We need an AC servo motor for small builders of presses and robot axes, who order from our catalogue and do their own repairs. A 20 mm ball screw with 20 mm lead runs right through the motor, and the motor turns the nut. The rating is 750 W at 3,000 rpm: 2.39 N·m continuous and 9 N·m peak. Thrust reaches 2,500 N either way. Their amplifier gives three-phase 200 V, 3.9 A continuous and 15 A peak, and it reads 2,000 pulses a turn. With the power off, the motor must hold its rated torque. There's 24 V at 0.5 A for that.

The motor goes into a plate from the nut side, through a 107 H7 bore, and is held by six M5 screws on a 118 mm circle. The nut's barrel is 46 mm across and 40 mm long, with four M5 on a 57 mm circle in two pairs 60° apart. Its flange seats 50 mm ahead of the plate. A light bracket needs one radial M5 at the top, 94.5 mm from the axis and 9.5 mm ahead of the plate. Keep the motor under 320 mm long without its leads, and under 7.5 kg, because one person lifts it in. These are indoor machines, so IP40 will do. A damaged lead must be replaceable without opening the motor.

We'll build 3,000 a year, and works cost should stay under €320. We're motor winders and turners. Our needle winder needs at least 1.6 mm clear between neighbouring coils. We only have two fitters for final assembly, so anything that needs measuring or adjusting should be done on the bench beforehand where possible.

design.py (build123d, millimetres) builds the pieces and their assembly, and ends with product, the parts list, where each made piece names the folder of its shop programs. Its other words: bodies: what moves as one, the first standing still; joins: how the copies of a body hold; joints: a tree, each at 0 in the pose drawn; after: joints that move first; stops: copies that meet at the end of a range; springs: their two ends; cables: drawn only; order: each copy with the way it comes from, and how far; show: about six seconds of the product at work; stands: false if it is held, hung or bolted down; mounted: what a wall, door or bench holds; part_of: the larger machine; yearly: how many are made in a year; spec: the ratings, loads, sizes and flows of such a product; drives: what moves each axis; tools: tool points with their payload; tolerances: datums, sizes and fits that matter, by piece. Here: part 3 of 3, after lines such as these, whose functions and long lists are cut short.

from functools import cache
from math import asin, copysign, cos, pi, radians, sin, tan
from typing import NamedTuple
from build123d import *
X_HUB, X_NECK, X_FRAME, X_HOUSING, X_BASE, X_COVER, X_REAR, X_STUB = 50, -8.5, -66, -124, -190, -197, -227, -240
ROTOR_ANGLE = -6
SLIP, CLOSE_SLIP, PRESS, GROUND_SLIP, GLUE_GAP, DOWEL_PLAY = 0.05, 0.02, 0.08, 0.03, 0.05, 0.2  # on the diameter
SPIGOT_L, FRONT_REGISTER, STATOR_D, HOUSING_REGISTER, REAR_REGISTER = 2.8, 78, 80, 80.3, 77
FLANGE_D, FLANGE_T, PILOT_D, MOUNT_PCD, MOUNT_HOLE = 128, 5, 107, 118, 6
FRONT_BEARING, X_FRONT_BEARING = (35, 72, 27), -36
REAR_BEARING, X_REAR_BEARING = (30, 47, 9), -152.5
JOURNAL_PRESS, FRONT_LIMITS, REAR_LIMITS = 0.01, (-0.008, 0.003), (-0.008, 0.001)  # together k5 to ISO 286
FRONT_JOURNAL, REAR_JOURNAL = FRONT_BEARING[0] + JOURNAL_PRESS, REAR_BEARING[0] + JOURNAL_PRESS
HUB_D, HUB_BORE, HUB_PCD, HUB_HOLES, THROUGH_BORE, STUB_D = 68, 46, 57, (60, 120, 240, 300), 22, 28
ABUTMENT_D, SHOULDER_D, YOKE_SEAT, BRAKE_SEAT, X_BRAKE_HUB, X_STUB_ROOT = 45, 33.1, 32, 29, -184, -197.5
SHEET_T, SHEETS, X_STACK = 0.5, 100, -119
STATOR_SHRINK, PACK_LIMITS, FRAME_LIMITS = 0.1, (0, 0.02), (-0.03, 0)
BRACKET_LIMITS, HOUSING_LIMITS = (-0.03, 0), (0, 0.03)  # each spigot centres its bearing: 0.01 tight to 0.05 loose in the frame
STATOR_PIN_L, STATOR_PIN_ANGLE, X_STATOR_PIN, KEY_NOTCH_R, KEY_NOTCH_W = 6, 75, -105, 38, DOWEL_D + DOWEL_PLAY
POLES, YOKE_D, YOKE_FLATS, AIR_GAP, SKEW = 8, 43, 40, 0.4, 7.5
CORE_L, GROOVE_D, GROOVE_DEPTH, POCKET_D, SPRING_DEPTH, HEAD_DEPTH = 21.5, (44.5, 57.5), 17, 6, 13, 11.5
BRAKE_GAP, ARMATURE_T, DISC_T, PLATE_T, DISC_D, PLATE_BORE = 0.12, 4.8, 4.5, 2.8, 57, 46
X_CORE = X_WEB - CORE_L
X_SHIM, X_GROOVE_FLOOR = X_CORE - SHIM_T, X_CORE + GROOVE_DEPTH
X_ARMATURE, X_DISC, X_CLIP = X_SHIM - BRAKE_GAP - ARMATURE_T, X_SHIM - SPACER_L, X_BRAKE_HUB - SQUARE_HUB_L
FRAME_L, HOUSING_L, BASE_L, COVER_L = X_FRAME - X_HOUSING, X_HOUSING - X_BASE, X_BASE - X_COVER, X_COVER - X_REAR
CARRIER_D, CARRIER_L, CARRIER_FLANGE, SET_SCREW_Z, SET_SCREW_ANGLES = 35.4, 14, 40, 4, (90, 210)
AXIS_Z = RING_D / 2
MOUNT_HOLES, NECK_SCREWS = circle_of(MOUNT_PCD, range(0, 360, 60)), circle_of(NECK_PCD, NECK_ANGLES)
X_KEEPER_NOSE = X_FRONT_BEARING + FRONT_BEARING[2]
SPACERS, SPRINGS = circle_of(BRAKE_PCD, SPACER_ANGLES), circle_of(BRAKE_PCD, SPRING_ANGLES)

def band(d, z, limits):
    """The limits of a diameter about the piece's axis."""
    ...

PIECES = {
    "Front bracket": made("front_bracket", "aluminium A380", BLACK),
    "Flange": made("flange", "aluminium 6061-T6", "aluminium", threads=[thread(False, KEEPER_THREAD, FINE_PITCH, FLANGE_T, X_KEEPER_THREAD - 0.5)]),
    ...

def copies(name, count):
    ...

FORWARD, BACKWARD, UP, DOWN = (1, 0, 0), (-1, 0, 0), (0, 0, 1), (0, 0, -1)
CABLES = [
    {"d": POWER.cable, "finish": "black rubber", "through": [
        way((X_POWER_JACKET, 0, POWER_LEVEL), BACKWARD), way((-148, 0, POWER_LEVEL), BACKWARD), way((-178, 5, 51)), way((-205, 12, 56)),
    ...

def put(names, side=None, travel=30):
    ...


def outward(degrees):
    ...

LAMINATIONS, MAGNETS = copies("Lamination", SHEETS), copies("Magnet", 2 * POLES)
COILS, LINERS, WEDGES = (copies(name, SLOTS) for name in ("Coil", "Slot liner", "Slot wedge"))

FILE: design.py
JOINS = [
    *[[a, b, "press"] for a, b in (
        ("Neck dowel-1", "Front bracket-1"), ("Frame dowel-1", "Front bracket-1"), ("Frame dowel-2", "Brake housing-1"),
        ("Dust seal-1", "Encoder base-1"), ("Front bearing inner-1", "Shaft-1"), ("Rear bearing inner-1", "Shaft-1"), ("Yoke key-1", "Shaft-1"),
        ("Brake key-1", "Shaft-1"), ("Seal cap-1", "Encoder cover-1"), ("Rear seal-1", "Seal cap-1"), ("Stator pin-1", "Stator frame-1"))],
    ["Power plug-1", "Power socket-1", "press"], ["Brake plug-1", "Brake socket-1", "press"],  # their contacts grip them
    ["Signal plug-1", "Signal socket-1", "press"],  # it has a latch of its own
    *[[sheet, below, "weld"] for below, sheet in zip(LAMINATIONS, LAMINATIONS[1:])],  # three TIG seams without filler, along the grooves
    *[[sheet, "Stator frame-1", "press"] for sheet in LAMINATIONS],  # the frame is heated and shrunk on
    ["Rotor yoke-1", "Shaft-1", "glue"],  # retaining compound takes up the play; the key carries the torque
    *[[magnet, "Rotor yoke-1", "glue"] for magnet in MAGNETS],
    *[[coil, "Insulator-1", "glue"] for coil in COILS],  # the whole winding is dipped in varnish
    *[[piece, coil, "glue"] for pieces in (LINERS, WEDGES) for piece, coil in zip(pieces, COILS)], ["Lead guard-1", "Insulator-2", "glue"],
    ["Magnet band-1", "Magnet-1", "glue"], ["Brake coil-1", "Brake core-1", "glue"], ["Code disc-1", "Disc carrier-1", "glue"],
    ["Encoder LED-1", "Encoder base-1", "glue"], ["Label-1", "Stator frame-1", "glue"],
    ["Lead bush-1", "Brake core-1", "glue"],
    # Thread locker; on the outlets' screws it also seals the threads, which pass through the wall
    ["Bearing keeper-1", "Flange-1", "glue"], *[[screw, "Disc carrier-1", "glue"] for screw in copies("Set screw", 2)],
    *[[screw, "Front bracket-1", "glue"] for screw in copies("Neck screw", len(NECK_SCREWS))],
    *[[screw, "Brake core-1", "glue"] for screw in copies("Plate screw", 3)],
    *[[screw, "Brake housing-1", "glue"] for screw in copies("Core screw", 3) + copies("Socket screw", 2) + copies("Outlet screw", 4)[:2]],
    *[[screw, "Encoder cover-1", "glue"] for screw in copies("Outlet screw", 4)[2:]],
    ["Detector-1", "Encoder board-1", "solder"], ["Signal socket-1", "Encoder board-1", "solder"],
]
ORDER = [
    {"group": "pack", "steps": [put(LAMINATIONS[0]), *[put(sheet, FORWARD, 5) for sheet in LAMINATIONS[1:]]]},
    {"group": "pinned frame", "steps": [put("Stator frame-1"), put("Stator pin-1", outward(STATOR_PIN_ANGLE))]},
    {"group": "guard", "steps": [put("Lead guard-1"), put("Power socket-1", FORWARD)]},
    # At 200 C the frame is 0.2 loose on the bare pack until its pin has found the notch; once cold, it gets its joint faces, registers and paint.
    # The stator is wound in its frame, wired to its socket, varnished with the registers masked, and flash tested on the bench
    {"group": "stator", "steps": [
        put("@pack"), put("@pinned frame", FORWARD, 70), put("Insulator-1", FORWARD), put("Insulator-2", BACKWARD), put(LINERS, BACKWARD, 70),
        {"put": COILS, "in_place": "wound"}, put(WEDGES, BACKWARD, 75), put("@guard", BACKWARD)]},
    # A jig centres each magnet on its flat; a north pole follows the keyway
    {"group": "rotor core", "steps": [
        put("Rotor yoke-1"), put(MAGNETS[:POLES], FORWARD), put(MAGNETS[POLES:], BACKWARD), {"put": ["Magnet band-1"], "in_place": "wound"}]},
    {"group": "rotor", "steps": [
        put("Shaft-1"), put("Bearing keeper-1", BACKWARD, 270), put(["Front bearing outer-1", "Front bearing inner-1"], BACKWARD, 240),
        put("Lock nut-1", BACKWARD, 210), put("Yoke key-1", outward(90 + ROTOR_ANGLE)), put("@rotor core", BACKWARD, 180),
        put(["Rear bearing outer-1", "Rear bearing inner-1"], BACKWARD, 105), put("Brake key-1", outward(90 + ROTOR_ANGLE))]},
    # The plate's screws reach their threads over the free springs, and draw them down. Gap, torque and release are measured on the bench
    {"group": "brake", "steps": [
        put("Brake core-1"), put("Brake coil-1", BACKWARD), put("Lead bush-1", FORWARD), put("Brake shim-1", BACKWARD),
        put(copies("Brake spacer", 3), BACKWARD), put(copies("Brake spring", 6), BACKWARD), put("Armature-1", BACKWARD),
        put("Friction disc-1", BACKWARD), put("Brake plate-1", BACKWARD), put(copies("Plate screw", 3), BACKWARD)]},
    # Brake and earth are wired to their socket while the housing is open
    {"group": "housing", "steps": [
        put("Brake housing-1"), put("@brake", BACKWARD, 45), put(copies("Core screw", 3), BACKWARD, 45), put("Brake socket-1", FORWARD),
        put(copies("Socket screw", 2), FORWARD), put("Earth lug-1", FORWARD), put("Earth washer-1", FORWARD), put("Earth screw-1", FORWARD),
        put("Frame dowel-2", FORWARD), put("Housing O-ring-1", FORWARD), put("Wave washer-1", FORWARD, 45)]},
    {"group": "base", "steps": [put("Encoder base-1"), put("Dust seal-1", BACKWARD), put("Encoder LED-1", BACKWARD)]},
    # Under a microscope the disc's tracks are centred on the bore, and its index is turned to the first set screw
    {"group": "code wheel", "steps": [put("Disc carrier-1"), put("Code disc-1", BACKWARD)]},
    {"group": "board", "steps": [put("Encoder board-1"), put("Signal socket-1", BACKWARD), put("Detector-1", FORWARD)]},
    {"group": "cap", "steps": [put("Seal cap-1"), put("Rear seal-1", FORWARD)]},
    {"group": "cover", "steps": [put("Encoder cover-1"), put("@cap", BACKWARD)]},
    # Flange end, rotor and body
    put("Front bracket-1"), put("Frame dowel-1", BACKWARD), put("Neck dowel-1", FORWARD), put("Flange-1", FORWARD), put("Ribbed ring-1", FORWARD),
    put(copies("Neck screw", len(NECK_SCREWS)), FORWARD, 45), put("@rotor", FORWARD, 270),
    put("Bracket O-ring-1", BACKWARD, 185), put("@stator", BACKWARD, 190), put("@housing", BACKWARD, 130), put(copies("Tie bolt", 4), BACKWARD, 190),
    # With the brake released through its socket, the hub slides in by hand, and comes out again the same way
    put("Brake hub-1", BACKWARD, 65), put("Retaining ring-1", BACKWARD, 60),

    # Encoder. The shim comes picked from the bench, by the lengths of bracket, frame, housing and base, less the shaft's from its front bearing;
    # the first set screw bears on the flat
    put("Base O-ring-1", BACKWARD, 55), put("@base", BACKWARD, 60), put(copies("Base screw", 2), BACKWARD, 60),
    put("Carrier shim-1", BACKWARD, 50), put("@code wheel", BACKWARD, 50),
    *[put(screw, outward(a + ROTOR_ANGLE), 35) for screw, a in zip(copies("Set screw", 2), SET_SCREW_ANGLES)],
    # Phasing: with the brake released, direct current from U to V holds the rotor; the board is turned to the edge of track U, and screwed tight
    put(copies("Board post", 3), BACKWARD, 55), put("@board", BACKWARD, 40), put(copies("Board screw", 3), BACKWARD, 40),
    put("Base O-ring-2", BACKWARD, 50), put("@cover", BACKWARD, 50), put(copies("Cover screw", 2), BACKWARD, 65),
    put("Label-1", UP),
    # Each lead is packed loose, finished with its bush, clamp, plugs and outlet, and goes on once the motor is in the customer's plate;
    # until then, tape closes the two windows
    put(["Power gasket-1", "Signal gasket-1"], UP), put(["Power plug-1", "Brake plug-1", "Signal plug-1"], UP),
    put(["Power bush-1", "Signal bush-1", "Power clamp-1", "Signal clamp-1"], UP), put(["Power outlet-1", "Signal outlet-1"], UP),
    put(copies("Outlet screw", 4), UP), {"put": ["Lead tie-1", "Hank tie-1"], "in_place": "tied"},
]

product = {
    "name": "Hollow-shaft AC servo motor, 750 W, with brake and encoder",
    "yearly": 3000,
    "pieces": PIECES,
    "bodies": {
        "frame": [],
        # The friction disc turns with the rotor, but floats along its square hub
        "rotor": ["Shaft-1", "Front bearing inner-1", "Rear bearing inner-1", "Lock nut-1", "Yoke key-1", "Rotor yoke-1", *MAGNETS, "Magnet band-1",
                  "Brake key-1", "Brake hub-1", "Retaining ring-1", "Friction disc-1", "Carrier shim-1", "Disc carrier-1", "Code disc-1",
                  *copies("Set screw", 2)],
        "armature": ["Armature-1"]},
    "joins": JOINS,
    "joints": [
        {"name": "rotor", "type": "hinge", "on": "frame", "moves": "rotor", "at": [0, 0, AXIS_Z], "axis": FORWARD,
         "after": {"brake release": BRAKE_GAP}},
        {"name": "brake release", "type": "slide", "on": "frame", "moves": "armature", "at": [X_ARMATURE, 0, AXIS_Z], "axis": FORWARD,
         "range": [0, BRAKE_GAP]}],
    "stops": [{"joint": "brake release", "at": 0, "between": ["Armature-1", "Friction disc-1"]},
              {"joint": "brake release", "at": BRAKE_GAP, "between": ["Armature-1", "Brake shim-1"]}],
    "springs": [{"copy": name, "from": ["frame", [X_CORE + SPRING_DEPTH, y, AXIS_Z + z]], "to": ["armature", [X_SHIM - BRAKE_GAP, y, AXIS_Z + z]]}
                for name, (y, z) in zip(copies("Brake spring", 6), SPRINGS)],
    # 750 W at 3000 rpm, direct drive
    "drives": [{"joint": "rotor", "by": ["Coil-1", "Magnet-1"], "rated": 2.39, "peak": 9, "speed": 18000, "brake": True}],
    "tools": [{"on": "Shaft-1", "at": [X_HUB, 0, AXIS_Z], "payload_kg": 1}],  # the host's ball nut, whose mass is an estimate
    "tolerances": {
        "Lamination": {"features": [band(STATOR_D + STATOR_SHRINK, SHEET_T / 2, PACK_LIMITS)]},
        "Stator frame": {"features": [band(d, z, FRAME_LIMITS)
                                      for d, z in ((HOUSING_REGISTER, 2), (STATOR_D, FRAME_L / 2), (FRONT_REGISTER, FRAME_L - 2))]},
        "Front bracket": {"features": [band(FRONT_REGISTER - CLOSE_SLIP, -SPIGOT_L / 2, BRACKET_LIMITS)]},
        "Brake housing": {"features": [band(HOUSING_REGISTER - SLIP, HOUSING_L + SPIGOT_L / 2, HOUSING_LIMITS)]},
        "Shaft": {"datums": [[ABUTMENT_D / 2 - 2, 0, X_KEEPER_NOSE], [FRONT_JOURNAL / 2, 0, X_FRONT_BEARING + FRONT_BEARING[2] / 2]],
                  "features": [band(FRONT_JOURNAL, X_FRONT_BEARING + FRONT_BEARING[2] / 2, FRONT_LIMITS),
                               band(REAR_JOURNAL, X_REAR_BEARING + REAR_BEARING[2] / 2, REAR_LIMITS)]}},
    "cables": CABLES,
    "order": ORDER,
    "show": [{"move": {"brake release": BRAKE_GAP}, "seconds": 0.3}, {"move": {"rotor": 1080}, "seconds": 2.4},
             {"move": {"rotor": 990}, "seconds": 0.7}, {"move": {"rotor": 0}, "seconds": 2.3}, {"move": {"brake release": 0}, "seconds": 0.3}],
    "stands": False,
    "mounted": ["Flange-1"],
    "part_of": "ball-screw axis of a robot",
    "spec": {"grams": 6400,
             "volts": 200, "watts": 750, "ip": 40,
             "mates": [["Flange-1", f"PCD {MOUNT_PCD}"], ["Shaft-1", f"PCD {HUB_PCD}"]],
             "loads": [{"joint": "rotor", "newton_metres": 9}, {"on": "Shaft-1", "newtons": 2500, "way": BACKWARD, "at": [X_HUB, 0, AXIS_Z]}]},
}
